A regional power utility inspects its lines from the air and lends its aircraft to fire and rescue crews.
It will buy by open tender a long-endurance electric inspection quadcopter with a stabilised camera and a remote load release.

1. Carry a 15 kg load below the body and release it in flight on command. Our other payload frames bolt on with 4 x M5 on a 100 mm square.
2. Hover for at least 50 minutes with the camera only, and 20 minutes with 15 kg.
3. Weigh no more than 25 kg ready to fly without a load, so that two people can lift it.
4. Stay within a 2 m square landing pad with the rotors turning.
5. Stow within 900 x 900 x 650 mm. One person does this in gloves, with no tools and no loose pieces.
6. Run on 51.8 V nominal, to suit our chargers. Batteries are changed in gloves without tools. A battery fault must leave enough power to land with the load.
7. Take 160 N of lift at each rotor as an acceptance load, and fly at 15 m/s with the full load.
8. Give day and thermal pictures from the horizon to straight down and 120 degrees to either side. The camera stays 120 mm clear of the ground.
9. Hold position and heading beside live lines, where compasses mislead. Measure distance ahead, behind, to both sides and down.
10. Work in steady rain and at up to 40 °C. No wiring may lie exposed along the arms, where branches snag it.
11. Let our depots replace rotor blades and legs from stock with hand tools, without fitting work.
12. Deliver 100 aircraft a year. The maker is expected to have machining, sheet metal, casting, composites, polymer moulding and printing, heat treatment, finishing and electronics assembly, in house or through regular suppliers.

## Design

## Lifting 37 kg from a 2 m pad

My mass budget is 19.3 kg with camera and release. A first sum of the pieces comes to about 22.1 kg, so I size the lift for 22.1 + 15 = 37.1 kg. That is 364 N, or 91 N a rotor. The 160 N acceptance load is 1.76 times hover.

Ideal hover power is T^1.5/√(2ρA). Four 840 mm discs give 2.22 m² and 3.0 kW. At an assumed overall efficiency of 0.62 that is 4.8 kW, or 93 A. Without a load it is 2.2 kW. Two 24 Ah packs hold 2 x 51.8 x 24 = 2.49 kWh, and 90 % of that lasts about 28 and 60 minutes.

| Choice | Option | Result |
|---|---|---|
| Rotors | 960 mm, filling the pad | 12 % less power, but arms 85 mm longer; about 940 mm folded, over the limit |
| | 710 mm | 18 % more power; about 51 minutes empty, no margin |
| | **840 mm** | 1759 mm over the discs, 79 mm between them |
| Stowing | Arms fold down | Motor is 425 mm from its pin, arm only 344 mm above ground |
| | Arms unplug | Loose pieces, and power contacts open to rain |
| | **Arms fold flat** | About 770 mm across |
| Battery | One central pack | 7.8 kg of cells in one lift; one fault ends the flight |
| | **Two side packs** | One alone gives 5 x 24 = 120 A against 93 A |

The front motors stand upright and the rear ones hang. This frees the tops of the rear arm ends for satellite antennas, 0.98 m apart, which give heading without a compass. The undersides of the front ends carry the link antennas.

## Rotor drive

At 2400 rpm each rotor needs about 960 W, or 3.8 N m. A direct-drive 96 x 18 outrunner at 100 rpm/V gives 0.0955 N m/A, so 47 A yields 4.5 N m. Its 7 N m peak corresponds to about 91 x 7/3.8 = 168 N of thrust. The 80 A controller allows 120 A peaks; the motor takes 75 A.

In forward flight the stiff blade roots bend the shaft. I estimate 18 N m at 20 m/s. The 11.39 mm relief then sees 18,000/145 = 124 MPa, reversed every turn, and the 0.6 mm fillet about doubles that. Unhardened 420 stainless has next to no reserve there, so the shaft must be induction hardened at the shoulder, which the model doesn't call for yet. Two 6001 bearings with centres 18.5 mm apart take about 970 N each, against a rating near 5 kN.

An 85 g blade with its mass at 200 mm pulls 2.4 kN at 3600 rpm. Its 6 mm shoulder bolt sits in double shear between hub and hub plate, at 43 MPa.

## A fold without play

160 N at 440 mm puts 70 N m on the corner socket's face. The 40 x 37 carbon tube sees 34 MPa where it leaves the knuckle; the pin holes just inside may raise that fivefold, to 170 MPa, against some 500 for the twill.

Each arm turns on a 6 mm pin set 32 mm from the tube's axis. A half-round tongue on the fixed neck closes against the knuckle, and a sleeve on an M48 x 3 thread draws both together over a 1:5 taper. Six turns move it 18 mm, clear of the tongue. Another 3 mm of travel takes up 0.6 mm on diameter for preload, moisture and wear. A leaf catch in twelve notches stops it backing off.

Three nested disc springs press a friction washer. I estimate 3.9 N m, or 9 N at the motor, so an unlocked arm stays where it is put, up to about 40 degrees of tilt.

## Frame and legs

Two 1.5 mm aluminium plates, 48 mm apart overall, hold the sockets; screwed nylon walls carry the shear between them. Carbon plates would be lighter, but aluminium takes pressed-in clinch nuts and spreads the payload converter's heat. Four pillars on the 100 mm square carry the payload into both plates.

A level 2 g landing puts 364 N on each leg. At the cuff, 96 mm inboard of the skid, the 28 x 25 tube sees 45 MPa.

## Packs, camera and release

Each pack slides on tapered acetal rails, spaced unevenly so that it enters one way only. A ball plunger draws it home and a 5 mm index pin locks it. The floating socket mates as it arrives.

The gimbal motors give 0.12 N m each. A 0.3 kg camera 5 mm out of balance asks 0.015 N m in pitch or roll; 0.5 kg hung 20 mm off the yaw axis at 20 degrees of tilt asks 0.034 N m.

The release pin is 6 mm across a 10 mm slot. At full lift the load pulls about 272 N, so I reckon with 280 N: 33 MPa in bending, and 2 x 0.2 x 280 = 112 N to draw, with a friction of 0.2 both in the bushes and under the loop, against the actuator's 200 N. Its screw locks itself without power.

## Rain, heat and leads

A pan under the top mesh drains at the tail, and troughs behind the grilles run water back out. The power board lies under a gasketed lid, with leads rising through potted collars. A fan cools the vision computer through a finned sink and two ducts to the front grilles.

The leads from the body run inside the tubes. Between controller and motor the phase leads cross a gap of about 10 mm, sunk below the mount's rim but open on the motor's side, where a twig could still catch them. A lip on the controller housing covers them there: it is 44 mm wide over 14 mm of leads, and ends 1.4 mm under the rim of the motor's fixed base. Two coiled turns pay out the 59 mm that folding takes.

## Materials and processes at 100 a year

| Pieces | Material | Process and what it asks |
|---|---|---|
| Frame, gimbal and payload plates | 6061 | Laser; flat outlines |
| Sockets, mount cores, release housing | 6061 | Milling; corner radii for the cutter |
| Necks, knuckles, hubs | 7075 | Turning and milling |
| Lock sleeves | PA6-GF30 | Turned, threaded and milled from tube |
| Bulkheads | 5052 | Laser and brake; 1.5 mm inside bends |
| Fuselage, walls, ducts, lamp and antenna housings | PA12 | Powder printing; no tools for single shells |
| Pack cases and covers | PC-ABS V0 | Moulding, 200 of each; 0.6 degree draft |
| Mount shells | PA6-GF30 | Moulding, 400; notches open toward the motor |
| Pack rails | Acetal | Milling |

Bought parts include tubes, blades, motor kits, controllers, cells, connectors, gimbal motors, camera block, sensors and actuator.

## Assembly and service

Sockets, brackets and walls go on the belly plate, then the power board. The arms are wired while the frame is open. Deck, legs, bulkheads, lid and tray follow, then packs, shells, gimbal, release and propellers.

A leg comes off with one M5 screw. Four hub screws free a propeller; once it is off the motor, one nut frees each blade.

## Check against the brief

1. **Load and interface:** 4 x M5 on 100 mm: met. The lift for 15 kg is there by calculation; carrying and releasing it: to be tested.
2. **Endurance:** about 60 and 28 minutes calculated, but about 53 and 26 with a parachute of 2 kg, and 51 and 25 in the thinner air at 40 °C. This leaves the empty hover little margin, so mass should come off before release; to be tested.
3. **Mass:** about 22 kg estimated without the parachute, inside 25 kg but above my 19.3 kg budget; with a parachute of 2 kg about 24 kg, close to the limit; to be weighed.
4. **Pad:** 1759 mm, met.
5. **Stowing:** about 770 mm square, met; 553 mm high without the parachute, which has 97 mm left above the body, to be checked. No tools or loose pieces: met, as the sleeves stay on their tubes. Folding the arms in gloves: to be tested. Holding them folded past about 40 degrees of tilt: missed until there are straps, whose use in gloves is then to be tested too.
6. **Batteries:** 14 x 3.7 = 51.8 V, and change without tools by one hand-pulled pin a pack: met. Change in gloves and landing on one pack, which must give about 100 A with the parachute aboard: to be tested.
7. **Acceptance load and speed:** by calculation the tube holds, the shaft only once hardened; the whole arm, with its nylon lock sleeve aged tight at 40 °C, and flight at 15 m/s, to be tested.
8. **Camera:** 90 degrees down, 150 degrees each way, over 150 mm clear: met. Free sideways views: missed where the skids cross them, at about 56 degrees, where the front antenna fins end 17 mm above the camera's axis, and past about 110 degrees, where the rear rotors turn 50 mm above it. Question to the buyer: may the pilot turn the aircraft to look past all three, or must the legs retract and the fins and rear rotors move, at a cost in mass?
9. **Position and distance:** two satellite antennas and five range sensors fitted; accuracy near lines to be tested.
10. **Rain and 40 °C:** to be tested. Arm wiring: met; it is enclosed in flight, with the phase leads beside each motor under the controller housing's lip.
11. **Blades and legs:** legs met, by one M5 screw each. Blades need only hand tools, but 1 g of difference at 200 mm shakes a rotor with 28 N at 3600 rpm; they must be stocked in matched pairs, which the parts list doesn't ask for yet.
12. **Volume:** the maker has the processes; machining and printing hours for 100 aircraft have still to be added up.

Weak spots: the aircraft is about 2.8 kg over my own budget, which costs flight time. Folded arms are held by friction alone, which I expect to last to about 40 degrees of tilt; past that one can swing into whoever carries the aircraft, so straps fixed to the body must hold them, and be fastened flat against it in flight, out of the rotors' reach. A side arm's tube lies about 120 mm from the frame, so a strap round it and back takes some 300 mm, while the rotors pass within 150 mm of the frame: where the straps are fixed, and what surely keeps them down in flight, has to be worked out. Losing one motor brings the aircraft down. It must get a parachute that fires by itself, stops the rotors and bears the load too, in 2 kg at most: the 2.9 kg left under the limit would cut the empty hover to about 50 minutes. Whether one for 39 kg can be had at that mass has to be checked, and the height it needs to open has to be tested. The model that follows has no parachute or straps yet, and can't be released without both.

design.py (build123d, millimetres) builds the pieces and their assembly, and ends with product, the parts list, where each made piece names the folder of its shop programs. Its other words: bodies: what moves as one, the first standing still; joins: how the copies of a body hold; joints: a tree, each at 0 in the pose drawn; stops: copies that meet at the end of a range; followers: pushed along until they touch; cables: drawn only; order: each copy with the way it comes from, and how far; show: about six seconds of the product at work; limbs: a latch, tab or flap that bends as part of its piece; carries: the load of its use; yearly: how many are made in a year; spec: the ratings, loads, sizes and flows of such a product; drives: what moves each axis; tools: tool points with their payload; balances: it walks, flies, swims or balances. Part 1 of 6:

FILE: design.py
"""Long-endurance inspection quadcopter: four folding arms, two side packs, a three-axis camera and a load release."""

import math
from functools import cache

from build123d import *


UP, DOWN = (Align.CENTER, Align.CENTER, Align.MIN), (Align.CENTER, Align.CENTER, Align.MAX)
CUT, KEEP = Mode.SUBTRACT, Mode.INTERSECT
PITCH = {2: 0.4, 2.5: 0.45, 3: 0.5, 4: 0.7, 5: 0.8}
CLEAR = {2: 2.4, 2.2: 2.5, 2.5: 2.9, 3: 3.4, 4: 4.5, 5: 5.5}
PILOT, SMALL_PILOT = 2.3, 1.7  # for tapping screws of 2.9 and 2.2
CLOSE_M4 = 4.1  # where an M4 screw is a pin as well
CLINCH_HOLE, INSERT_HOLE = 4.2, 4  # for M3 clinch nuts and standoffs, and M3 heat-set inserts
DRAFT = math.tan(math.radians(0.6))
LEAD_IN, EDGE_BREAK, GLUE_PLAY, WALL, SHEET, BOARD_T, FRAME_THREAD = 0.5, 0.4, 0.1, 2, 1.5, 1.6, 8

# Arms
DIAGONAL, ARM_Z, ARM_ANGLE, ARM_L = 1300, 344, 51, 440  # ARM_L: from the socket's face to the motor's axis
CORNERS = [(-1, -1), (-1, 1), (1, -1), (1, 1)]  # front left, front right, rear left, rear right
TUBE_D, TUBE_BORE, TUBE_START, TUBE_PAST = 40, 37, 47.5, 28  # its ends, from the socket's face and past the motor's axis
TUBE_PIN_AT, SIDE_SCREW_X, CABLE_SLOT_X, CABLE_SLOT = 75, 12, -152, (24, 13)
INSERT_L, INSERT_BORE, INSERT_FLANGE, INSERT_WALL, LINER_WALL = 10, 26, 1, 1.2, 1

# Corner socket and fold, from the socket's face outward
SOCKET_L, SOCKET_W, FRAME_H, SOCKET_HEAD, SOCKET_LEG, SOCKET_WALL_AT = 66, 54, 48, 34, 8, 50
SOCKET_HOLES = [(x, s * (SOCKET_W - SOCKET_LEG) / 2) for x in (-40, -60) for s in (-1, 1)]
TRUSS = [[(-31, 24), (-31, 8), (-9, 24)], [(-3, 24), (-25, 8), (-3, 8)]]
TRUSS_DEPTH = 2.5
PIN_X, PIN_Y, PIN_D, PIN_L, LUG_R, BUSH_D, BUSH_FLANGE, BUSH_CHAMFER = 15, -32, 6, 50, 7, 8, 1, 0.8
KNUCKLE_H, KNUCKLE_END, KNUCKLE_FACE, SPLIT_GAP, LUG_ROUND, WEB_FILLET, MOUTH_CHAMFER = 28, 80, 25, 0.2, 5, 4.5, 1
FRICTION_WASHER, THRUST_D, THRUST_FLANGE = (2 * LUG_R, PIN_D + 0.3, 1), 9, (13, 1.3)  # the fold's friction brake
DISC_SPRING, DISC_FREE, DISC_FITTED, DISCS = (12.5, 6.2, 0.7), 1, 0.8, 3  # nested, they press with 1800 N: 3.9 N m, or 9 N at the motor
FORK = (-KNUCKLE_H / 2 - FRICTION_WASHER[2], KNUCKLE_H / 2 + BUSH_FLANGE + 0.2)
SPIGOT_D, SPIGOT_L, SPIGOT_SCREW_X, SPIGOT_SINK, NECK_D, NECK_BORE = 40, 18, -9, 1.7, 46, 34
COLLAR_D, COLLAR_FROM, COLLAR_TO, TAPER, TONGUE_TO = 52, 22, 27.5, 1 / 5, 45.5  # the taper locks itself in the sleeve
LOCK_D, LOCK_PITCH, LOCK_FROM, LOCK_TO, LOCK_RELIEF, LOCK_TURNS, TUBE_SEAT_D = 48, 3, 51.5, 71.5, 5, 6, 44  # M48 x 3
TAKE_UP = 3  # the sleeve can be drawn this much further before it meets anything but the taper: 0.6 of diameter for preload, moisture and wear
SLEEVE_D, SLEEVE_FROM, SLEEVE_TO, SLEEVE_LIP, FLUTE_D, FLUTE_DEPTH, FLUTE_L = 59, KNUCKLE_FACE + TAKE_UP, 88, 6, 10, 0.7, 49
RIM_D, RIM_L, RIM_SLOPE = 62, 6, 3
NOTCHES, NOTCH_FLOOR, NOTCH_R, CATCH_BITE = 12, 28.7, 1.1, 5  # inside the rim, for the catch's tooth
CATCH_FLOOR, CATCH_SLOT, CATCH_SCREW_X, CATCH_ROOT, CATCH_LEAF, CATCH_BUTTON, CATCH_PRESS = 21, 8, 4.5, 9, (23.9, 25.5), (21, 7, 29.5), 7
CATCH_TOOTH, CATCH_CREST, CATCH_HEEL = 27.6, 1.8, 1  # its top, and the flats at both ends of its ramp
FLUTE_ANGLES = [side + 14 * k for side in (0, 180) for k in range(-4, 5)]
ORING_CORD, ORING_GROOVE_D, ORING_GROOVE_W = 1.5, 42.5, 2
FOLD, CROSS_FOLD = 110, 135  # the arms that cross nose and tail fold further
STOP_PIN, STOP_ALONG, FORK_BACK, FORK_FLARE = (5, 45), {FOLD: 9, CROSS_FOLD: 7}, -43, 30  # a hardened pin through both cheeks of the fork
STOP_PIN_OVER, STOP_REAM = 0.008, 4.98  # the middle of m6, pressed into the hole of an undersize dowel reamer
ARM_FOLDS = [CROSS_FOLD if sx == sy else FOLD for sx, sy in CORNERS]

# Motor mount, from the motor's axis on the tube's axis: x outward, z toward the motor
CORE_L, CORE_R, CORE_TOP, CORE_PAD_T, CORE_PAD_W, CORE_NOTCH_Z, SADDLE_X = 58, 23, 30, 5, 68, 8, (11, 23)
CORE_BORE, CORE_LUG_W, CORE_LUG_Z, CORE_SLIT, PINCH_Z, PINCH_X = TUBE_D + 0.05, 16, -37, 1.5, -31, (-19, 0, 19)
SKIRT_D, SKIRT_FROM, SKIRT_TO, SKIRT_CONE_Z, SHELL_WALL, SHELL_FLOOR = 105, 21, 33, 4, 1.8, 3
SHELL_ROWS = [(-27, -33, 50.5, 17), (-6, -52, 51, 28.5), (10, -65, 51.3, 28.7), (33, -65.4, 51.7, 29)]  # z, inboard x, outboard x, half width
LAMP_FROM, LAMP_TO, LAMP_ROOT_D, LAMP_TIP_D, LENS_D, LENS_T, LAMP_BOARD_X, LAMP_BOARD_D, LAMP_HOLE_Y = 39, 71, 44, 35, 28, 3, 60, 25, 8.5
AERIAL_X, AERIAL_SCREW_Y, AERIAL_D, SMA_WAY = 41, 9, 6, 10.5  # an SMA plug is 9.2 across its corners
FIN_ROWS = [(-27, 32, 51, 14), (-46, 32, 51, 13.5), (-80, 34, 51, 13), (-81, 34, 49, 12.8), (-112, 38, 48, 6), (-119, 40, 46, 3)]
CAP_FOOT, CAP_D, CAP_SHOULDER, CAP_NECK, CAP_NECK_D, CAP_TOP, CAP_TOP_D, CAP_SCREW_Z, CAP_FLOOR = -39, 59, -63, -72, 43, -106, 39, -48, 3
CAP_SCREW_ANGLES, CAP_SCREW_R = (45, 135, 225, 315), 28
ESC_FROM, ESC_TO, ESC_W, ESC_FOOT, ESC_SEAM, ESC_TOP, HUMP_FROM, HUMP_TO, HUMP_W, HUMP_TOP = -166, -62, 44, 14, 24, 39, -122, -72, 32, 46
ESC_HOLES = [(x, s * 17.5) for x in (ESC_FROM + 4.5, ESC_TO - 4.5) for s in (-1, 1)]
ESC_RIBS, ESC_RIB_GAP, ESC_FINS, ESC_FIN_SLOT, ESC_GROOVE = (-152, -141, -130), 5, range(-114, -76, 6), (12, 3), 2.5
ESC_ROOM, ESC_SEAT, ESC_BOARD_X, HUMP_CHAMFER, HUMP_ROOF, PHASE_NOTCH, ESC_DRAIN = 11, 32, (-139, -71), 4, 2.5, (15, 5), 2.5
PHASE_LIP_R = 50.6  # from the motor's axis: under the step of its base, and clear of the foot
ESC_UNIT, ESC_CAPACITORS, ESC_WELL, ESC_LEAD_Z = (38, 13.2), (38, 21, 8), 21.5, 28  # the potted unit is 68 x 38 x 21, and reaches into a well of the cradle
BAND_X, BAND_W, BAND_R, BAND_SCREW_Z, BAND_TOP_Z = -135, 8, 23, -27, 18

# Motor: a 96 x 18 outrunner on two 6001 bearings
MOTOR_D, BASE_STEP, BASE_TOP, BASE_SPIGOT_D, BASE_SPIGOT, BASE_HUB_D, BOSS_D, BOSS_TOP = 104, 33.5, 38, 34, 27.5, 42, 36, 59
MOTOR_CIRCLE, MOTOR_SCREW_ANGLES, SPOKE_W, BASE_RIM_R = 66, (60, 120, 240, 300), 9, 47.5
STATOR_D, STATOR_FROM, STATOR_TO, SLOTS, POLES = 96, 41.5, 59.5, 36, 42
STATOR_WEB, COIL_HEAD = 14, 2.75
RING_FROM, RING_TO, RING_BORE = 40, 62, 101
BELL_TOP, BELL_CEILING, BELL_SPIGOT, BELL_HUB_D, BELL_RIM_R, BELL_VENTS, VENT_W = 68, 65.6, 60, 40, 48, 18, 8
SHAFT_D, SHAFT_SEAT_D, SHAFT_HEAD_D, SHAFT_HEAD_T, SHAFT_END = 12, 16, 20, 2.5, 31.3
SHAFT_INTERFERENCE = 0.055  # the ground seat in the bell's H7 bore carries the rotor's bending
RELIEF_R, RELIEF_DEPTH, RELIEF_W, RELIEF_ANGLE, BEARING_CORNER = 0.6, 0.3, 2.5, 15, 0.3  # a DIN 509 E relief at the shaft's shoulder, within the corner of the 6001's bore
BEARING_D, BEARING_W, LOWER_BEARING, UPPER_BEARING, WAVE_H, BEARING_LIP_D = 28, 8, 31, 49.5, 1.4, 24
PRESS_SEAT_D, SLIDING_SEAT_D, JOURNAL_D = BEARING_D - 0.02, BEARING_D + 0.015, SHAFT_D - 0.01  # N7 above, H7 where the wave washer moves the ring, g6
CIRCLIP_T, CIRCLIP_GROOVE_D, CIRCLIP_GROOVE_W, END_WASHER_T = 1.2, 29.4, 1.3, 2

# Propeller: 33 inch, folding
HUB_CIRCLE, HUB_FOOT_D, HUB_ARM_FROM, HUB_ARM_W, HUB_POST_R, HUB_PLATE_T, HUB_BORE, HUB_RECESS = 31, 40, 74, 24, 5, 3, 16, SHAFT_HEAD_T + 0.1
PIVOT_X, BLADE_Z, ROOT_T, ROOT_W, BLADE_WASHER_T, BLADE_BUSH_D, LOCK_WASHER_T, BLADE_SWING = 36, 86, 8, 24, 1.5, 10, 1.8, 117.5
PIVOT_D, PIVOT_L, BLADE_PLAY, BLADE_RING, BLADE_GROOVE = 6, 20, 0.3, (14, 2.5), (3, 1.75)  # the O-ring's bore and cord, its groove's width and depth
BLADE_ROWS = [(60, 11.5, 23, 0, 7.4, 0), (90, 21, 52, 17, 6.5, 0), (120, 28, 76, 21, 6.4, 0), (150, 29, 77, 18, 6, 0.5), (180, 28, 73, 16, 5.5, 1), (210, 26, 68, 14.5, 5, 1.5), (240, 24, 63, 13, 4.6, 2),
              (270, 22, 58, 12, 4.2, 2), (300, 20, 53, 11, 3.8, 2), (330, 18, 48, 10, 3.3, 2), (360, 16, 43, 9, 2.9, 1.5), (390, 14, 38, 8.5, 2.5, 1), (420, 6, 28, 8, 1.6, -3)]  # radius, leading edge, chord, pitch, thickness, rise
ROTOR_ANGLES = [-45, 42, 40, 125]

# Centre frame
FRAME_NOSE, FRAME_WAIST, FRAME_WALL, WALL_FLANGE, PEG_D, WALL_BOSS, WALL_HOLE = 180, 84, 2, 9, 4, 8, 3
DECK_Z, BELLY_Z, FRAME_GAP = ARM_Z + FRAME_H / 2, ARM_Z - FRAME_H / 2, FRAME_H - 2 * SHEET
PAYLOAD_SQUARE, PAYLOAD_T, PILLAR_D = 100, 3, 9  # payload interface: 4 x M5 on a 100 square
POWER_BOARD, POWER_HOLES, POWER_STANDOFF = (170, 84), [(x, y) for x in (-80, 0, 80) for y in (-37, 37)], 8
PACK_PLUS, PACK_MINUS, PACK_DATA, ARM_OUTLET, ARM_SIGNAL = (-3, 9), (-14, 24), (-24, 36), (85, 20), (64, 36)  # terminals and sockets on the power board, mirrored to their sides
LOOM_X, MOTOR_LOOM_X, GIMBAL_SIGNAL_X = 33, 48, -64
CONVERTER_AT, CONVERTER = -123, (30, 44, 10)  # 24 V for the gimbal and the vision computer; the belly plate takes its heat
SIDE_PEG_X, END_PEG_Y, SIDE_WALL_SCREW_X, END_WALL_SCREW_Y = (44, 88), (-50, 50), (25, 56, 108), (-40, -25, 25, 40)
DOWN_SENSOR_X, NOSE_WAY_Y = 160, 2
HATCH_X, HATCH, LID_RIM, LID_T, LID_SCREW_PITCH, GASKET_T, GASKET_FITTED = -7, (32, 80), 7, 5, (54, 48), 3, 2  # over the packs' terminals
LEAD_WAYS_X, LEAD_WAY, LEAD_COLLAR = (-45.5, 68), (25, 17), (-SHEET - 2, 8)  # the leads rise through the deck in two potted collars
PACK_LEAD, DATA_LEAD, COAX, PACK_DROP_X, PACK_DROP_Y, PACK_DROP_STEP = 6.3, 2.5, 2.5, -48.5, 4, 5.5
LOOM_RISE_X, LOOMS = -36.5, ((1.8, 3.6), (-2.5, 2.5))  # y and diameter of the main loom and of the motors' loom

# Landing gear
TRACK, PAD_D, PAD_BORE, PAD_L, SKID_D, SKID_BORE, SKID_L = 410, 34, 20, 105, 22, 19.5, 500
LEG_ANGLE, LEG_L, LEG_D, LEG_BORE, LEG_CUFF_D, LEG_CUFF_L, LEG_SEAT, STUB_D, STUB_L, LEG_SCREW_AT = 20, 330, 28, 25, 33, 48, 42, 24, 28, 15
BRACKET_IN, BRACKET_HOLES, BRACKET_NOTCH = 60, [(-10, -65.5), (10, -65.5)], 73
BRACKET_DOWEL, DOWEL, DOWEL_DEPTH, DOWEL_HOLE = (0, BRACKET_HOLES[0][1]), (5, 10), 8, 5.05  # takes the leg's moment into each plate
LEG_SEAT_D, TEE_ROUND, TEE_SPOTFACE = LEG_D + 0.05, 12, (6, 2)
TEE_L, TEE_BELOW, TEE_SHOULDER, TEE_TOP, TEE_LUG_X, TEE_LUG_W, TEE_SLIT, TEE_SCREW_X, TEE_SCREW_Z = 38, 14.5, 14, 56, -26, 12, 2.5, -22, (30, 47)

# Fuselage
FOOT_Z, BROW_Z, SEAM_Z, COVER_TOP, TAIL_X, TAIL_CHAMFER, BROW_W, CHEEK_W = 370.5, 505, 534, 551, 165, 9, 86, 58
NOSE_X, NOSE_LEAN, NOSE_R = -181, 4.5, 300
FUSELAGE_ROWS = [(FOOT_Z, -146, BROW_W, 0), (390, -146, BROW_W, -0.7), (405, -170, CHEEK_W, -0.7), (464, -170, CHEEK_W, 0), (482, -163, CHEEK_W, 0.55),
                 (504, -171, BROW_W, 0.55), (SEAM_Z, -174, BROW_W, 0)]  # z, x where the corner facet meets the side, half width, lift of the inner face in walls
COVER_ROWS = [(SEAM_Z, 0), (537, 0), (548, 10), (COVER_TOP, 22)]  # z, inset
COVER_SCREWS, COVER_SEAT_Z = [*[(x, s * y) for x, y in ((-171, 72), (-59, 79), (63, 79)) for s in (-1, 1)], (158, 0)], 539
MESH_HALF = [(-152, 22), (-143, 42), (-92, 57), (-24, 57), (12, 53), (109, 20)]
MESH_SCREWS, MESH_T, MESH_RIM, MESH_PITCH, MESH_SLOT, MESH_WEB, MESH_ANGLE = [(x, y) for x in (-84, -22) for y in (-52, 52)], 0.8, 9, 5, (20, 2.6), 2, 40
COVER_RIBS, COVER_RIB = (-112, -70, -26, 18, 62), (3, 8)
PAN_Z, PAN_T, DRAIN_Y, DRAIN, BAFFLE_GAP = 546.4, 1.2, 12, (5, 2.2), 3  # the rain pan under the mesh, its drains, and the troughs behind the grilles
NOSE_RIBS = [(0, 431), (15, 420), (-15, 420), (30, 404), (-30, 404)]  # y, top
SHIELD_HALF = [(44, 523), (46, 508), (36, 498), (17, 494), (9, 471)]
GRILLE_Z, GRILLE_H, FRONT_GRILLE, REAR_GRILLE, GRILLE_SLANT, GRILLE_PITCH = 518, 15, (-160, -26), (-14, 138), 3, 8
OUTLET_FROM, FINE_PITCH, FINE_SLOT = -103, 6, (2.4, 1)  # ahead of its outlets a front grille has blind slots: their width and depth
SIDE_SENSOR_X, NOSE_SENSOR_Z, PILOT_CAMERA_Z, SENSOR_SNOUT, SENSOR_BODY, CAMERA_BARREL = 7, 513, 486, (27, 12), (35, 18, 11), 14
CHEEK_X, CHEEK_TOP, CHEEK_HALF, CHEEK_H = -137, 464, 23, 57
LOUVRE_ANGLE, LOUVRE_PITCH, LOUVRE_W = 35, 4.6, 2.6
BROW_SCREWS, BROW_TAB = [(x, y) for x in (-150, -118, 151) for y in (-73, 73)], 3
FOOT_SCREWS = [(x, y) for x in (-150, 150) for y in (-48, 48)]

# Battery bay and packs: each 14 cells in series, 51.8 V, 24 Ah
PACK_X, PACK_Z, PACK_L, PACK_H, PACK_IN, PACK_SEAM, PACK_OUT, PACK_CHAMFER, PACK_WALL = 17.5, 441, 240, 122, 9, 94, 121, 10, 1.8
BAY_FROM, BAY_TO = PACK_X - PACK_L / 2 - 2.5, PACK_X + PACK_L / 2 + 2.5
BEVEL_L, BEVEL_ANGLE, BEVEL_LINE = 28, 30, [(8.5, 28), (12.5, 47)]
PACK_LINES = [[(-75, 46), (-12, 46), (32, 23), (112, 23)], [(-78, 28), (-12, 28), (34, 7), (104, 7)], [(-67, 10), (-7, 10)]]
PACK_SCREWS, PACK_EAR, BUTTON_Z, BUTTON_HOLE, BUTTON_L, COVER_RIB_X = [(x, s * z) for x, z in ((-99, 56), (115, 44)) for s in (-1, 1)], 2.5, -25, 12.2, 14, 76
GAUGE_Z, GAUGE_PITCH, GAUGE_WINDOW, GAUGE_LENS, GAUGE_STRIP = 14, 16.7, (13, 4), (20, 59, 2), (10, 58, 2.2)  # four windows, at the pitch of an LED strip with 60 to the metre
VENTS, VENT_PITCH, VENT_Y, VENT, MEMBRANE = 8, 7.5, 100, (7, 3.5), (62, 11.2, 0.3)
GRIP_FROM, GRIP_H, GRIP_DEPTH, GRIP_FLANGE, PACK_DIMPLE = 60, 74, 12, (3, 1.5), (112, -50)  # a finger recess in line with the plug
CELL, CELL_X, CELLS, TAB_L, TAB_W, TAB_Z = (190, 108, 6.5), 12.5, 14, 7, 20, 22
TAB_T, TAB_FOLD, TAB_LAP, TAB_SLOT, TAB_BLADE, SWELL_ROOM = 0.3, (4, 2.5), 3, 1, 0.8, 3  # each tab has a slack fold, passes the monitor and is lapped on a blade
FOAM_T, FOAM_SQUEEZE = 10, 1.3  # the two pads let the stack swell by 8 %
EDGE_PAD, END_PAD, PADS_TO, EDGE_SQUEEZE, END_SQUEEZE = (140, 96, 6), (68, 64, 12), 110, 0.85, 1.2
HOLDER_T, HOLDER_H, HOLDER_LEG, MONITOR_H, MONITOR_SCREW_Y = 2.5, 110.4, ((30, 90), (44, 47)), 84, (26, 104)
PLUG_X, PLUG, PLUG_DEPTH, PLUG_MOUTH, PLUG_EAR, PLUG_SCREW_Z, PLUG_LEAD_Z = -108, (14, 50), 17, 12, 5, 38, 12
CONTACTS = [((6, 1.6), (-16, -9, 9, 16)), ((3, 0.8), (-4.5, -1.5, 1.5, 4.5))]  # section and places: two blades a pole; seat line, CANH, CANL and their ground
SOCKET_BASE, SOCKET_NOSE, SOCKET_FLOAT = (28, 6, 58), (10, 44), 0.5
RAIL_X, RAIL_PLAY = (-85, 93), (0.2, 0.8)  # uneven, so that a pack goes in one way only; the front rail locates it
RAIL_W, RAIL_L, RAIL_GROOVE, RAIL_SCREW_Y, RAIL_CHAMFER, UPPER_RAIL_W, UPPER_RAIL_H = 10, 160, 3, (-74, -25, 25, 74), 1, 9.6, 6.7
BULKHEAD_W, FLANGE_L, FLANGE_HOLE, BULKHEAD_SCREW_Y, BEND_R = 108, 17, 11, (-47, 47), 1.5
TOP_FLANGE_W, TRAY_SCREW_Y, BULKHEAD_WINDOW_D, LATCH_HOLE, KNOB_HOLE = 76, (-31, 31), 38, 10.5, 24
LATCH_Y, LATCH_SCREW_Y, LATCH_BLOCK, LATCH_M, LATCH_PITCH, LATCH_THREAD, LATCH_PIN, LATCH_TRAVEL = 34, 18, (88, 16, 13), 10, 1, 17, 5, 5  # index plungers M10 x 1 at the tail
DETENT_L, DETENT_BALL, DETENT_STROKE, DETENT_GAP, DETENT_PITCH = 23, 6, 2, 0.6, 1.5  # ball plungers M10 at the plug's end
LATCH_BUSH, LATCH_BUSH_FLANGE, LATCH_BORE, LATCH_LEAD_IN = (10, 7.5), (15, 1.5), (6.5, 5), 0.75  # each across and deep; the pin has 0.75 of play all round
SEAT_D, SEAT_SLOPE, SEAT_OFFSET = 6, 30, 0.6  # the ball bears on the inboard flank of a shallow cone: it draws the pack home, and lets go at 35 N
LATCH_SENSOR, LATCH_LEAD_Z = (6, 11, 6), 462
RAMPS, RAMP_ANGLE = (1.5, 4.6), 30  # they push ball and pin back as the pack slides in
POST_BACK, POST_WEB, POST_LIP, POST_SCREW_Z = 18, 1.5, (4, 1.5), (31, 115)  # heights above the deck

# Equipment tray
TRAY_Z, TRAY_W, TRAY_WAYS, GROMMET_HOLE = 506, 164, (-30, 68), 16
TRAY_T, TRAY_POST_X, TRAY_POST_D, TRAY_POST_THREAD = 2, 47, 8, 8  # a post between the packs keeps the tray's first mode near 120 Hz
TRAY_TOP = TRAY_Z + TRAY_T
VISION_SOCKETS, VISION_SOCKET, AERIAL_SOCKET_Y, FLIGHT_SOCKET_Y, LINK_SOCKET_X, MOTOR_SOCKET_Y = (-24, -8, 8, 24), (5, 8.5, 5), 12, 14, 14, -16
BAROMETER, BAROMETER_CAP = (-14, -18), (14, 10, 5)
FLIGHT_X, FLIGHT_BOARD, FLIGHT_PITCH, FLIGHT_DAMPER = 17, 70, 60, 10
INERTIA_T, FLIGHT_SPACER = 1, (6, 3.2, 2)  # board and plate, 70 g, float on 4 x 0.3 N/mm at 21 Hz
VISION_X, VISION_BOARD, VISION_PITCH, VISION_CHIP_H, TRAY_STANDOFF = -70, (56, 88), (48, 80), 6, 6
RADIO_AT, RECEIVER_AT, MODULE_BOARD, MODULE_PITCH = (108, 42), (108, -42), (52, 46), (44, 38)
SINK_PLAN, SINK_H, SINK_BASE, SINK_SLOT, SINK_PITCH, SINK_WAYS = (52, 70), 9, 1.5, 2.5, 3.6, 11
FAN_W, FAN_H, FAN_PITCH, FAN_TURN, FAN_ROOM = 40, 10, 32, 45, 60  # turned, so that all of its outlet lies over the fins
DUCT_WALL, DUCT_MOUTH, DUCT_MOUTH_Z = 1.2, (54, 9), 519.5  # two ducts lead the warm air out through the front grilles

# Gimbal
GIMBAL_X, BALL_Z, BALL_D, BALL_FACE, GIMBAL_MOTOR_D, GIMBAL_MOTOR_H, GIMBAL_CIRCLE, GIMBAL_BORE, GIMBAL_WAY = -153, 208, 88, 38, 34, 18, 20, 6, 11
BAR_Z, GIMBAL_PLATE_T, GIMBAL_BOX, DAMPER_H, LINER_HOLE, YAW_ARM_T, YAW_ARM_W = 310, 2, (50, 46, 16), 12, 12.8, 6, 20
BAR_HOLES, BOX_HOLES = [(x, y) for x in (3, 31) for y in (-44, 44)], [(x, y) for x in (-20, 20) for y in (-18, 18)]
DAMPER_HOLES = [(x, y) for x in (-29, 29) for y in (-32, 32)]
YOKE_BACK, YOKE_SIDE, YOKE_T, YOKE_H, BALL_SCREW_Z, CAMERA_BODY, CAMERA_SNOUT_D = 49, 50, 5, 18, 31, (48, 44, 40), 40
CAMERA_FRONT, CAMERA_SCREW_X, CAMERA_SCREW_Z, CAMERA_SEAT, CAMERA_THREAD, CAMERA_IMU = -26, -18, 14, 30, 5, (3, 14, 14)
YAW_SWING, ROLL_SWING, PITCH_SWING, YAW_STOP_R, YAW_STOP_D, PITCH_STOP_R, PITCH_PIN, PITCH_SLOT = 150, 45, 90, 21, 5.5, 12.5, (3, 10), (3.5, 4.5)
GIMBAL_LEAD, YAW_CHANNEL, YAW_GROOVE, YAW_SLOT_TO, YOKE_CHANNEL, YOKE_GROOVE, YOKE_SLOT, YOKE_SLOT_DEPTH, BUSH_SILL = 2.2, 8, 6, 27, 5, 3, (18, 27), 12, 2.2
YAW_LUG_X, YAW_SHOULDER, YAW_SLOPE, YAW_BACK_T, DISC_BLEND = (17.5, 26), (30, 9), 32, 8, 4.2
UPPER_PLATE_Z = BAR_Z - GIMBAL_BOX[2] - GIMBAL_PLATE_T
LOWER_PLATE_Z = UPPER_PLATE_Z - DAMPER_H - GIMBAL_PLATE_T

# Load release
RELEASE_FROM, RELEASE_TO, RELEASE_W, RELEASE_H, HOOK_SLOT, HOOK_WALL, HOOK_ROOF, ROD_D, ROD_Z, STROKE = -60, 40, 46, 45, 10, 8, 6, 6, -32, 16
RELEASE_SCREWS = [(x, y) for x in (-9, 9) for y in (-16, 16)]
ACTUATOR, ACTUATOR_SCREW_X, RELEASE_LEAD_X, RELEASE_DRAIN_X, LEAD_HOLE = (46, 30, 30), (-54, -24), -42, 26, 10
ACTUATOR_THREAD, ROD_BUSH = 4.5, (8, ROD_D + 0.03, 6)


def polar(r, angle):
    return r * math.cos(math.radians(angle)), r * math.sin(math.radians(angle))


def both_sides(half):
    """An outline from its half at positive second coordinates."""
    return [*half, *[(p[0], -p[1], *p[2:]) for p in reversed(half)]]


def outline(points, plane=Plane.XY):
    """A sketch through (u, v) or (u, v, corner radius)."""
    if sum(a[0] * b[1] - a[1] * b[0] for a, b in zip(points, [*points[1:], points[0]])) < 0:
        points = points[::-1]
    with BuildSketch(plane) as sketch:
        Polygon(*[p[:2] for p in points], align=None)
        for u, v, r in (p for p in points if len(p) > 2):
            fillet(sketch.vertices().sort_by_distance((u, v, 0))[0], r)
    return sketch.sketch


def strokes(lines, width, plane):
    """A sketch of round-ended lines."""
    with BuildSketch(plane) as sketch:
        for a, b in (pair for line in lines for pair in zip(line, line[1:])):
            with Locations(Location(((a[0] + b[0]) / 2, (a[1] + b[1]) / 2), math.degrees(math.atan2(b[1] - a[1], b[0] - a[0])))):
                SlotCenterToCenter(math.dist(a, b), width)
    return sketch.sketch


def lathe_section(skin, bore=()):
    """The half section of a turned piece, from its outside and its bore as (diameter, z) or (diameter, z, corner radius), both with z rising."""
    inner = list(bore) or [(0, skin[0][1]), (0, skin[-1][1])]
    return outline([(d / 2, z, *r) for d, z, *r in (*skin, *reversed(inner))], Plane.XZ)


def face_at(origin, normal):
    return Location(Plane(origin, z_dir=normal))


def holes(places, d, depth):
    """Flat-bottomed holes down from each place."""
    with Locations(*places):
        Cylinder(d / 2, depth, align=DOWN, mode=CUT)


def tapped(places, m, depth):
    holes(places, m, depth)
    holes(places, m - PITCH[m], depth + 2.5 * PITCH[m])


def lead_in(places, d, size=EDGE_BREAK):
    with Locations(*places):
        Cone(d / 2, d / 2 + size, size, align=DOWN, mode=CUT)


def block(xs, ys, zs, mode=Mode.ADD):
    with Locations(tuple((a + b) / 2 for a, b in (xs, ys, zs))):
        Box(*(abs(b - a) for a, b in (xs, ys, zs)), mode=mode)


def span(size, middle=0):
    return middle - size / 2, middle + size / 2


def at_height(points, z):
    return [(x, y, z) for x, y in points]


def from_below(points, z):
    return [Pos(x, y, z) * Rot(180, 0, 0) for x, y in points]


# Where the links lie
MOTOR_AT = [(sx * DIAGONAL / math.sqrt(8), sy * DIAGONAL / math.sqrt(8)) for sx, sy in CORNERS]
HEADINGS = [math.degrees(math.atan2(sy * polar(1, ARM_ANGLE)[1], sx * polar(1, ARM_ANGLE)[0])) for sx, sy in CORNERS]
ROOTS = [Pos(*at, ARM_Z) * Rot(0, 0, heading) * Pos(-ARM_L, 0, 0) for at, heading in zip(MOTOR_AT, HEADINGS)]
TIPS = [root * Pos(ARM_L, 0, 0) * Rot(0 if sx < 0 else 180, 0, 0) for root, (sx, _) in zip(ROOTS, CORNERS)]  # the rear motors hang below
ROTORS = [tip * Rot(0, 0, sx * (heading - angle)) for tip, (sx, _), heading, angle in zip(TIPS, CORNERS, HEADINGS, ROTOR_ANGLES)]
BLADES = [Pos(*at, ARM_Z - sx * BLADE_Z) * Rot(0, 0, angle + half) * Pos(PIVOT_X, 0, 0) for at, (sx, _), angle in zip(MOTOR_AT, CORNERS, ROTOR_ANGLES) for half in (0, 180)]
SIDES = [Rot(0, 0, 0), Rot(0, 0, 180)]
LEG = Pos(0, -TRACK / 2, PAD_D / 2) * Rot(-LEG_ANGLE, 0, 0)
LEGS = [side * LEG for side in SIDES]
PACKS = [Pos(PACK_X, 0, PACK_Z) * Rot(turn, 0, 0) for turn in (180, 0)]  # one pack fits both sides
BALL = Pos(GIMBAL_X, 0, BALL_Z)
ALONG_X = Rot(0, 90, 0)
MOTOR_HOLES = [polar(MOTOR_CIRCLE / 2, a) for a in MOTOR_SCREW_ANGLES]
HUB_HOLES = [polar(HUB_CIRCLE / 2, a) for a in range(45, 360, 90)]
GIMBAL_HOLES = [polar(GIMBAL_CIRCLE / 2, a) for a in (60, 180, 300)]
PILLARS = [(sx * PAYLOAD_SQUARE / 2, sy * PAYLOAD_SQUARE / 2) for sx, sy in CORNERS]
HUB_SEAT, HUB_TOP = BLADE_Z - ROOT_T / 2 - BLADE_WASHER_T - BLADE_PLAY, BLADE_Z + ROOT_T / 2 + BLADE_WASHER_T


def point(place, x=0, y=0, z=0):
    return list((place * Pos(x, y, z)).position)


def plan(place, x, y):
    return tuple(point(place, x, y)[:2])


def way(place, x=0, y=0, z=0):
    return [round(b - a, 6) for a, b in zip(point(place), point(place, x, y, z))]


def pattern(middle, pitch):
    return [(middle[0] + sx * pitch[0] / 2, middle[1] + sy * pitch[1] / 2) for sx, sy in CORNERS]


FRAME_SCREWS = [*[plan(root, *at) for root in ROOTS for at in SOCKET_HOLES], *[plan(side, *at) for side in SIDES for at in BRACKET_HOLES]]
END_CORNER, SIDE_CORNER = plan(ROOTS[3], -SOCKET_WALL_AT, -SOCKET_W / 2), plan(ROOTS[3], -SOCKET_WALL_AT, SOCKET_W / 2)
END_R = (END_CORNER[1] ** 2 + (FRAME_NOSE - END_CORNER[0]) ** 2) / (2 * (FRAME_NOSE - END_CORNER[0]))
SIDE_R = (SIDE_CORNER[0] ** 2 + (SIDE_CORNER[1] - FRAME_WAIST) ** 2) / (2 * (SIDE_CORNER[1] - FRAME_WAIST))
on_side_wall = lambda xs: [(x, FRAME_WAIST + SIDE_R - math.sqrt((SIDE_R + 5.5) ** 2 - x * x)) for x in xs]
on_end_wall = lambda ys: [(FRAME_NOSE - END_R + math.sqrt((END_R - 5.5) ** 2 - y * y), y) for y in ys]
all_round = lambda side, end: [*[(sx * x, sy * y) for x, y in side for sx, sy in CORNERS], *[(s * x, y) for x, y in end for s in (-1, 1)]]
SIDE_PEGS, END_PEGS, SIDE_WALL_SCREWS, END_WALL_SCREWS = on_side_wall(SIDE_PEG_X), on_end_wall(END_PEG_Y), on_side_wall(SIDE_WALL_SCREW_X), on_end_wall(END_WALL_SCREW_Y)
PEGS, WALL_SCREWS, DOWELS = all_round(SIDE_PEGS, END_PEGS), all_round(SIDE_WALL_SCREWS, END_WALL_SCREWS), [plan(side, *BRACKET_DOWEL) for side in SIDES]
DOWN_SENSOR = Location(Plane((DOWN_SENSOR_X, 0, BELLY_Z + SHEET), (0, 1, 0), (0, 0, -1)))  # at the tail, where it looks past a slung load
RAIL_SCREWS = [(PACK_X + x, y) for x in RAIL_X for y in RAIL_SCREW_Y]
BULKHEAD_SCREWS = [(x, y) for x in (BAY_FROM - SHEET + FLANGE_HOLE, BAY_TO + SHEET - FLANGE_HOLE) for y in BULKHEAD_SCREW_Y]
LID_SCREWS = pattern((HATCH_X, 0), LID_SCREW_PITCH)
DECK_NUTS = FOOT_SCREWS + BULKHEAD_SCREWS + LID_SCREWS
RISERS = [(LEAD_WAYS_X[1] + sx * COAX, sy * COAX) for sx, sy in CORNERS]
POST_X = PACK_X + PLUG_X
TRAY_SCREWS = [(x, y) for x, _ in BULKHEAD_SCREWS[::2] for y in TRAY_SCREW_Y]
GIMBAL_NUTS = [(GIMBAL_X + x, y) for x, y in BAR_HOLES]
FLIGHT_HOLES = pattern((FLIGHT_X, 0), (FLIGHT_PITCH, FLIGHT_PITCH))
TRAY_STANDOFFS = [*pattern((VISION_X, 0), VISION_PITCH), *pattern(RADIO_AT, MODULE_PITCH), *pattern(RECEIVER_AT, MODULE_PITCH)]


# ---- Centre frame ----

def frame_plan(inset=0):
    """The frame between its four sockets: bowed ends and a hollow waist."""
    with BuildSketch() as sketch:
        with Locations((FRAME_NOSE - END_R, 0)):
            Circle(END_R - inset)
        with Locations((END_R - FRAME_NOSE, 0)):
            Circle(END_R - inset, mode=KEEP)
        with Locations((0, FRAME_WAIST + SIDE_R), (0, -FRAME_WAIST - SIDE_R)):
            Circle(SIDE_R + inset, mode=CUT)
    return sketch.sketch


def plate_outline():
    steps = [plan(ROOTS[3], -SOCKET_HEAD - 0.2, s * SOCKET_W / 2) for s in (-1, 1)]
    with BuildSketch() as sketch:
        with BuildLine():
            for sx, sy in CORNERS:
                Polyline(*[(sx * x, sy * y) for x, y in (END_CORNER, *steps, SIDE_CORNER)])
            for s in (-1, 1):
                ThreePointArc((s * END_CORNER[0], -END_CORNER[1]), (s * FRAME_NOSE, 0), (s * END_CORNER[0], END_CORNER[1]))
                ThreePointArc((-SIDE_CORNER[0], s * SIDE_CORNER[1]), (0, s * FRAME_WAIST), (SIDE_CORNER[0], s * SIDE_CORNER[1]))
        make_face()
    return sketch.sketch


def frame_plate_holes():
    for places, d in ((FRAME_SCREWS, CLEAR[4]), (PILLARS, CLEAR[5]), (PEGS, PEG_D + 0.3), (WALL_SCREWS, WALL_HOLE), (DOWELS, DOWEL_HOLE)):
        holes(at_height(places, SHEET), d, SHEET)


def make_belly_plate():
    with BuildPart() as plate:
        extrude(plate_outline(), amount=SHEET, dir=(0, 0, 1))
        frame_plate_holes()
        holes(at_height(POWER_HOLES + GIMBAL_NUTS, SHEET), CLINCH_HOLE, SHEET)
        holes([(GIMBAL_X, 0, SHEET), (RELEASE_LEAD_X, 0, SHEET)], GROMMET_HOLE, SHEET)  # leads to the gimbal and the release
        with BuildSketch():
            with Locations((0, BRACKET_NOTCH + 15), (0, -BRACKET_NOTCH - 15)):
                RectangleRounded(LEG_CUFF_D + 3, 30, 3)
            with Locations((8, 0)):
                RectangleRounded(68, 56, 8)  # shut by the payload plate
        extrude(amount=SHEET, mode=CUT)
        extrude(sensor_window(Pos(0, 0, -BELLY_Z) * DOWN_SENSOR), amount=SHEET, mode=CUT)
    return plate.part


def make_deck_plate():
    with BuildPart() as plate:
        extrude(plate_outline(), amount=SHEET, dir=(0, 0, 1))
        frame_plate_holes()
        holes(at_height(DECK_NUTS, SHEET), CLINCH_HOLE, SHEET)
        holes(at_height([*RAIL_SCREWS, (TRAY_POST_X, 0)], SHEET), CLEAR[3], SHEET)
        holes([(GIMBAL_X, NOSE_WAY_Y, SHEET)], LEAD_HOLE, SHEET)
        extrude(hatch(0, 0), amount=SHEET, mode=CUT)
        for x in LEAD_WAYS_X:
            extrude(Pos(x, 0) * lead_way(LINER_WALL + 0.2, 0), amount=SHEET, mode=CUT)
    return plate.part


def rounded_plan(size, radius, grow, at):
    with BuildSketch(Plane(at)) as sketch:
        RectangleRounded(size[0] + 2 * grow, size[1] + 2 * grow, radius + grow)
    return sketch.sketch


def hatch(grow, z):
    return rounded_plan(HATCH, 4, grow, (HATCH_X, 0, z))


def lead_way(grow, z):
    return rounded_plan(LEAD_WAY, 3, grow, (0, 0, z))


def make_deck_lid():
    """It shuts the hatch over the power board. Its rim lands on the deck, and squeezes the gasket by a third"""
    with BuildPart() as lid:
        extrude(hatch(LID_RIM, 0), amount=LID_T)
        extrude(strokes([LID_SCREWS[::2], LID_SCREWS[1::2]], 9, Plane.XY), amount=LID_T)
        extrude(hatch(LID_RIM - LINER_WALL, 0), amount=GASKET_FITTED, mode=CUT)
        holes(at_height(LID_SCREWS, LID_T), CLEAR[3], LID_T)
    return lid.part


def make_deck_gasket():
    with BuildPart() as gasket:  # closed-cell
        extrude(hatch(LID_RIM - LINER_WALL - 0.3, 0), amount=GASKET_T)
        extrude(hatch(0, 0), amount=GASKET_T, mode=CUT)
    return gasket.part


def make_deck_lead_bush():
    """A collar that stands above the water on the deck, and keeps the leads off its edge"""
    foot, top = LEAD_COLLAR
    with BuildPart() as bush:
        extrude(lead_way(LINER_WALL, foot), amount=-foot)
        extrude(lead_way(2 * LINER_WALL + 0.2, 0), amount=top)
        extrude(lead_way(0, foot), amount=top - foot, mode=CUT)
    return bush.part


def lead_seal(way_x, leads):
    """Soft resin that fills a collar round its leads, each (x, y, diameter)"""
    foot, top = LEAD_COLLAR
    with BuildPart() as seal:
        extrude(lead_way(0, foot), amount=top - foot)
        for x, y, d in leads:
            holes([(x - way_x, y, top)], d, top - foot)
    return seal.part


def make_front_lead_seal():
    from_packs = [(PACK_DROP_X + k * PACK_DROP_STEP, s * PACK_DROP_Y, PACK_LEAD if k else DATA_LEAD) for k in (-1, 0, 1) for s in (-1, 1)]
    return lead_seal(LEAD_WAYS_X[0], [*from_packs, *[(LOOM_RISE_X, *loom) for loom in LOOMS]])


def make_rear_lead_seal():
    return lead_seal(LEAD_WAYS_X[1], [(*at, COAX) for at in RISERS])


def frame_wall(region, pegs, screws):
    """A channel along the frame's edge. It is screwed to both plates, and carries the shear between them."""
    with BuildPart() as wall:
        extrude(frame_plan(), amount=FRAME_GAP / 2, both=True)
        extrude(frame_plan(FRAME_WALL), amount=FRAME_GAP / 2 - FRAME_WALL, both=True, mode=CUT)
        extrude(frame_plan(WALL_FLANGE), amount=FRAME_GAP, both=True, mode=CUT)
        with Locations(*screws):
            Cylinder(WALL_BOSS / 2, FRAME_GAP)
        extrude(outline(region), amount=FRAME_GAP, both=True, mode=KEEP)
        for z in (FRAME_GAP / 2, -FRAME_GAP / 2 - SHEET):
            with Locations(*at_height(pegs, z)):
                Cylinder(PEG_D / 2, SHEET, align=UP)
    return wall.part


def wall_pilots(screws):
    holes(at_height(screws, FRAME_GAP / 2) + from_below(screws, -FRAME_GAP / 2), PILOT, 10)


def make_side_wall():
    ends = [plan(ROOTS[3], x, SOCKET_W / 2 + 0.2) for x in (-SOCKET_WALL_AT + 8, -SOCKET_L - 20)]
    with BuildPart() as wall:
        add(frame_wall([(LEG_CUFF_D / 2 + 2, 110), *ends, (LEG_CUFF_D / 2 + 2, 60)], SIDE_PEGS, SIDE_WALL_SCREWS))
        webs = strokes([[SIDE_WALL_SCREWS[0], PILLARS[3], SIDE_WALL_SCREWS[-1]]], FRAME_WALL, Plane.XY)  # from the pillar to the leg and to the arm
        extrude(webs, amount=FRAME_GAP / 2, both=True)
        with Locations(PILLARS[3]):
            Cylinder(PILLAR_D / 2 + FRAME_WALL, FRAME_GAP)
            Cylinder(PILLAR_D / 2 + 0.2, FRAME_GAP, mode=CUT)
        wall_pilots(SIDE_WALL_SCREWS)
    return wall.part


def make_end_wall():
    ends = [plan(ROOTS[3], x, -SOCKET_W / 2 - 0.2) for x in (-SOCKET_L - 20, -SOCKET_WALL_AT + 8)]
    with BuildPart() as wall:
        add(frame_wall(both_sides([*ends, (FRAME_NOSE + 10, 60)]), END_PEGS, END_WALL_SCREWS))
        wall_pilots(END_WALL_SCREWS)
        with BuildSketch():
            with Locations((FRAME_NOSE - END_R, 0)):
                Circle(END_R + 1)
                Circle(END_R - 0.6, mode=CUT)
        extrude(amount=0.6, both=True, mode=CUT)
    return wall.part


def stop_pin_at(fold):
    """Where a pin across the fork meets the flat of the knuckle's lug."""
    return plan(Pos(PIN_X, PIN_Y) * Rot(0, 0, -fold), STOP_ALONG[fold], -LUG_R - STOP_PIN[0] / 2)


STOP_HOLES = at_height([stop_pin_at(FOLD), stop_pin_at(CROSS_FOLD)], FRAME_H / 2)


def make_corner_socket():
    side, top = SOCKET_W / 2, FRAME_H / 2
    touch = plan(Pos(PIN_X, PIN_Y), *polar(LUG_R, FORK_FLARE - 90))
    flare = touch[0] - (touch[1] - FORK_BACK) / math.tan(math.radians(FORK_FLARE))
    with BuildPart() as socket:
        extrude(outline([(-SOCKET_L, -side), (-19, -side, 5.5), (-3, FORK_BACK, 5), (flare, FORK_BACK, 5), touch, (PIN_X, PIN_Y + LUG_R), (0, PIN_Y + LUG_R, 5.5), (0, side), (-SOCKET_L, side),
                         (-SOCKET_L, side - SOCKET_LEG), (-SOCKET_HEAD + 6, side - SOCKET_LEG, 5.5), (-SOCKET_HEAD + 6, SOCKET_LEG - side, 5.5), (-SOCKET_L, SOCKET_LEG - side)]), amount=top, both=True)
        with Locations((PIN_X, PIN_Y)):
            Cylinder(LUG_R, FRAME_H)
        block((0, 30), (-50, 0), FORK, CUT)
        holes([face_at((0, 0, 0), (1, 0, 0))], SPIGOT_D, SOCKET_HEAD + 2)
        lead_in([face_at((0, 0, 0), (1, 0, 0))], SPIGOT_D)
        holes([(PIN_X, PIN_Y, top)], PIN_D, FRAME_H)
        holes([(PIN_X, PIN_Y, top)], THRUST_D, top)
        holes(STOP_HOLES, STOP_REAM, FRAME_H)
        for turn, s, eye in ((Rot(0, 0, 0), 1, THRUST_D), (Rot(180, 0, 0), -1, PIN_D)):
            block((-SOCKET_L, -SOCKET_HEAD), span(SOCKET_W), (s * FRAME_GAP / 2, s * top), CUT)
            tapped([turn * Pos(x, y, FRAME_GAP / 2) for x, y in SOCKET_HOLES], 4, FRAME_THREAD)
            holes([turn * Pos(SPIGOT_SCREW_X, 0, top)], CLEAR[3], 6)
            lead_in([turn * Pos(SPIGOT_SCREW_X, 0, top)], CLEAR[3], SPIGOT_SINK)
            lead_in([Pos(PIN_X, PIN_Y, s * top) * turn], eye)
            for corners, hand in ((c, h) for c in TRUSS for h in (-1, 1)):
                extrude(outline([(x if x > -30 else x + (y < 20) * 6, hand * y, 1.7) for x, y in corners], Plane.XY.offset(s * top)), amount=-s * TRUSS_DEPTH, mode=CUT)
    return socket.part


PILLAR_SKIN = [(PILLAR_D - 1, 0), (PILLAR_D, LEAD_IN), (PILLAR_D, FRAME_GAP - LEAD_IN), (PILLAR_D - 1, FRAME_GAP)]

PILLAR_THREAD = 12


def make_pillar():
    with BuildPart() as pillar:  # carries the payload up into the deck
        revolve(lathe_section(PILLAR_SKIN))
        tapped([Pos(0, 0, FRAME_GAP), Rot(180, 0, 0)], 5, PILLAR_THREAD)
    return pillar.part


def bare_board(size, places, d=3.2):
    with BuildPart() as board:
        with BuildSketch():
            RectangleRounded(*size, 3)
        extrude(amount=BOARD_T)
        holes(at_height(places, BOARD_T), d, BOARD_T)
    return board.part


def make_power_board():
    return bare_board(POWER_BOARD, POWER_HOLES)


def make_payload_converter():
    with BuildPart() as unit:
        with BuildSketch():
            RectangleRounded(*CONVERTER[:2], 2)
        extrude(amount=CONVERTER[2])
    return unit.part


# ---- Landing gear ----

BRACKET_SEAT = Pos(0, 0, -ARM_Z) * LEG * Pos(0, 0, LEG_L)
LEG_SCREW = BRACKET_SEAT * Pos(0, -LEG_CUFF_D / 2, LEG_SCREW_AT) * Rot(90, 0, 0)
DOWEL_SEATS = [Pos(*BRACKET_DOWEL, FRAME_GAP / 2), *from_below([BRACKET_DOWEL], -FRAME_GAP / 2)]


def make_leg_bracket():
    half, top = LEG_CUFF_D / 2, FRAME_GAP / 2
    _, outer_y, outer_z = point(BRACKET_SEAT, 0, -half)
    slope = math.tan(math.radians(LEG_ANGLE))
    with BuildPart() as bracket:
        extrude(outline([(-BRACKET_IN, top), (outer_y + (top - outer_z) * slope, top, 4), (outer_y, outer_z), (outer_y + (outer_z + top) / slope, -top), (-BRACKET_IN, -top),
                         (-BRACKET_IN, -8), (-BRACKET_IN - 10, -8, 4.5), (-BRACKET_IN - 10, 8, 4.5), (-BRACKET_IN, 8)], Plane.YZ), amount=half, both=True)
        holes([BRACKET_SEAT * Rot(180, 0, 0)], STUB_D, STUB_L + 1)
        lead_in([BRACKET_SEAT * Rot(180, 0, 0)], STUB_D)
        holes([LEG_SCREW], CLEAR[5], 8)
        tapped(at_height(BRACKET_HOLES, top) + from_below(BRACKET_HOLES, -top), 4, FRAME_THREAD)
        holes(DOWEL_SEATS, DOWEL[0], DOWEL_DEPTH)
    return bracket.part


CUFF_SKIN = [(LEG_CUFF_D - 1, -LEG_CUFF_L), (LEG_CUFF_D, LEAD_IN - LEG_CUFF_L), (LEG_CUFF_D, 0), (STUB_D - 0.05, 0), (STUB_D - 0.05, STUB_L - 1), (STUB_D - 2, STUB_L)]
CUFF_BORE = [(LEG_D + GLUE_PLAY + 1, -LEG_CUFF_L), (LEG_D + GLUE_PLAY, LEAD_IN - LEG_CUFF_L), (LEG_D + GLUE_PLAY, LEG_SEAT - LEG_CUFF_L), (14, LEG_SEAT - LEG_CUFF_L), (14, STUB_L)]
CUFF_PIN_Z = -28


def make_leg_socket():
    with BuildPart() as socket:
        revolve(lathe_section(CUFF_SKIN, CUFF_BORE))
        holes([face_at((0, -STUB_D / 2, LEG_SCREW_AT), (0, -1, 0))], 5, 8)
        holes([face_at((-LEG_CUFF_D / 2, 0, CUFF_PIN_Z), (-1, 0, 0))], 2.5, 6)
    return socket.part


def make_skid_tee():
    half, lug = LEG_CUFF_D / 2, TEE_LUG_W / 2
    with BuildPart() as tee:
        extrude(outline(both_sides([(-TEE_BELOW, half, TEE_ROUND), (TEE_SHOULDER, half)]), Plane.YZ.rotated((90, 0, 0))), amount=TEE_L / 2, both=True)
        with BuildSketch(Plane.XY.offset(TEE_SHOULDER)) as collar:
            Circle(half)
            Rectangle(-TEE_LUG_X, TEE_LUG_W, align=(Align.MAX, Align.CENTER))
            fillet(collar.vertices().filter_by_position(Axis.X, -half, -lug), 5.2)
        extrude(amount=TEE_TOP - TEE_SHOULDER)
        holes([(0, 0, TEE_TOP)], LEG_SEAT_D, TEE_TOP - TEE_SHOULDER)
        lead_in([(0, 0, TEE_TOP)], LEG_SEAT_D)
        holes([face_at((TEE_L / 2, 0, 0), (1, 0, 0))], SKID_D + GLUE_PLAY, TEE_L)
        lead_in([face_at((s * TEE_L / 2, 0, 0), (s, 0, 0)) for s in (-1, 1)], SKID_D + GLUE_PLAY)
        block((TEE_LUG_X, 0), span(TEE_SLIT), (TEE_SHOULDER, TEE_TOP), CUT)
        for x, z, y in (*[(TEE_SCREW_X, z, lug) for z in TEE_SCREW_Z], (0, 0, half)):
            holes([face_at((x, -y, z), (0, -1, 0))], CLEAR[3], y)
            holes([face_at((x, y, z), (0, 1, 0))], 3, y)
        holes([face_at((0, -half, 0), (0, -1, 0))], *TEE_SPOTFACE)
    return tee.part


def ring(outside, inside, length):
    with BuildPart() as part:
        Cylinder(outside / 2, length, align=UP)
        Cylinder(inside / 2, length, align=UP, mode=CUT)
    return part.part


def make_leg_tube():
    with BuildPart() as tube:
        add(ring(LEG_D, LEG_BORE, LEG_L - LEG_CUFF_L + LEG_SEAT - TEE_SHOULDER))
        holes([face_at((-LEG_D / 2, 0, LEG_L + CUFF_PIN_Z - TEE_SHOULDER), (-1, 0, 0))], 2.6, 4)
    return tube.part


def make_skid_tube():
    with BuildPart() as tube:
        add(ring(SKID_D, SKID_BORE, SKID_L))
        holes([face_at((0, SKID_D / 2, SKID_L / 2), (0, 1, 0))], CLEAR[3], SKID_D)
    return tube.part


def make_skid_pad():
    return ring(PAD_D, PAD_BORE, PAD_L)


# ---- Arm fold: neck, knuckle and sleeve lie along their own z ----

def cone(z):
    """A point of the taper that tongue, knuckle and sleeve share."""
    return COLLAR_D - TAPER * (z - COLLAR_TO), z


CONE_TO = LOCK_FROM - LOCK_RELIEF
COLLAR = [(NECK_D, COLLAR_FROM), (COLLAR_D, COLLAR_FROM), cone(COLLAR_TO)]
NECK_SKIN = [(SPIGOT_D - 1.6, -SPIGOT_L), (SPIGOT_D - 0.04, 0.8 - SPIGOT_L), (SPIGOT_D - 0.04, 0), (NECK_D, 0), *COLLAR, cone(TONGUE_TO - LEAD_IN), (cone(TONGUE_TO)[0] - 1, TONGUE_TO)]
NECK_WAY = [(NECK_BORE + 1, -SPIGOT_L), (NECK_BORE, LEAD_IN - SPIGOT_L), (NECK_BORE, CATCH_ROOT), (NECK_BORE + 5, CATCH_ROOT + 2.5), (NECK_BORE + 5, TONGUE_TO - MOUTH_CHAMFER), (NECK_BORE + 5 + 2 * MOUTH_CHAMFER, TONGUE_TO)]
KNUCKLE_SKIN = [(NECK_D, PIN_X + SPLIT_GAP), *COLLAR, cone(CONE_TO), (TUBE_SEAT_D, CONE_TO), (TUBE_SEAT_D, LOCK_FROM), (LOCK_D, LOCK_FROM),
                (LOCK_D, LOCK_TO - 2), (TUBE_SEAT_D, LOCK_TO), (TUBE_SEAT_D, KNUCKLE_END - LEAD_IN), (TUBE_SEAT_D - 1, KNUCKLE_END)]
KNUCKLE_WAY = [(TUBE_BORE, PIN_X + SPLIT_GAP), (TUBE_BORE, TUBE_START), (TUBE_D + GLUE_PLAY, TUBE_START), (TUBE_D + GLUE_PLAY, KNUCKLE_END - LEAD_IN), (TUBE_D + GLUE_PLAY + 1, KNUCKLE_END)]
SLEEVE_THREAD, SLEEVE_LIP_AT = (LOCK_FROM - 1, LOCK_TO - 3), KNUCKLE_END + TAKE_UP
SLEEVE_RELIEF = (SLEEVE_THREAD[1], LOCK_TO + TAKE_UP)
CATCH_END = SLEEVE_FROM + CATCH_BITE
NOTCH_TO = CATCH_END + TAKE_UP + 0.5
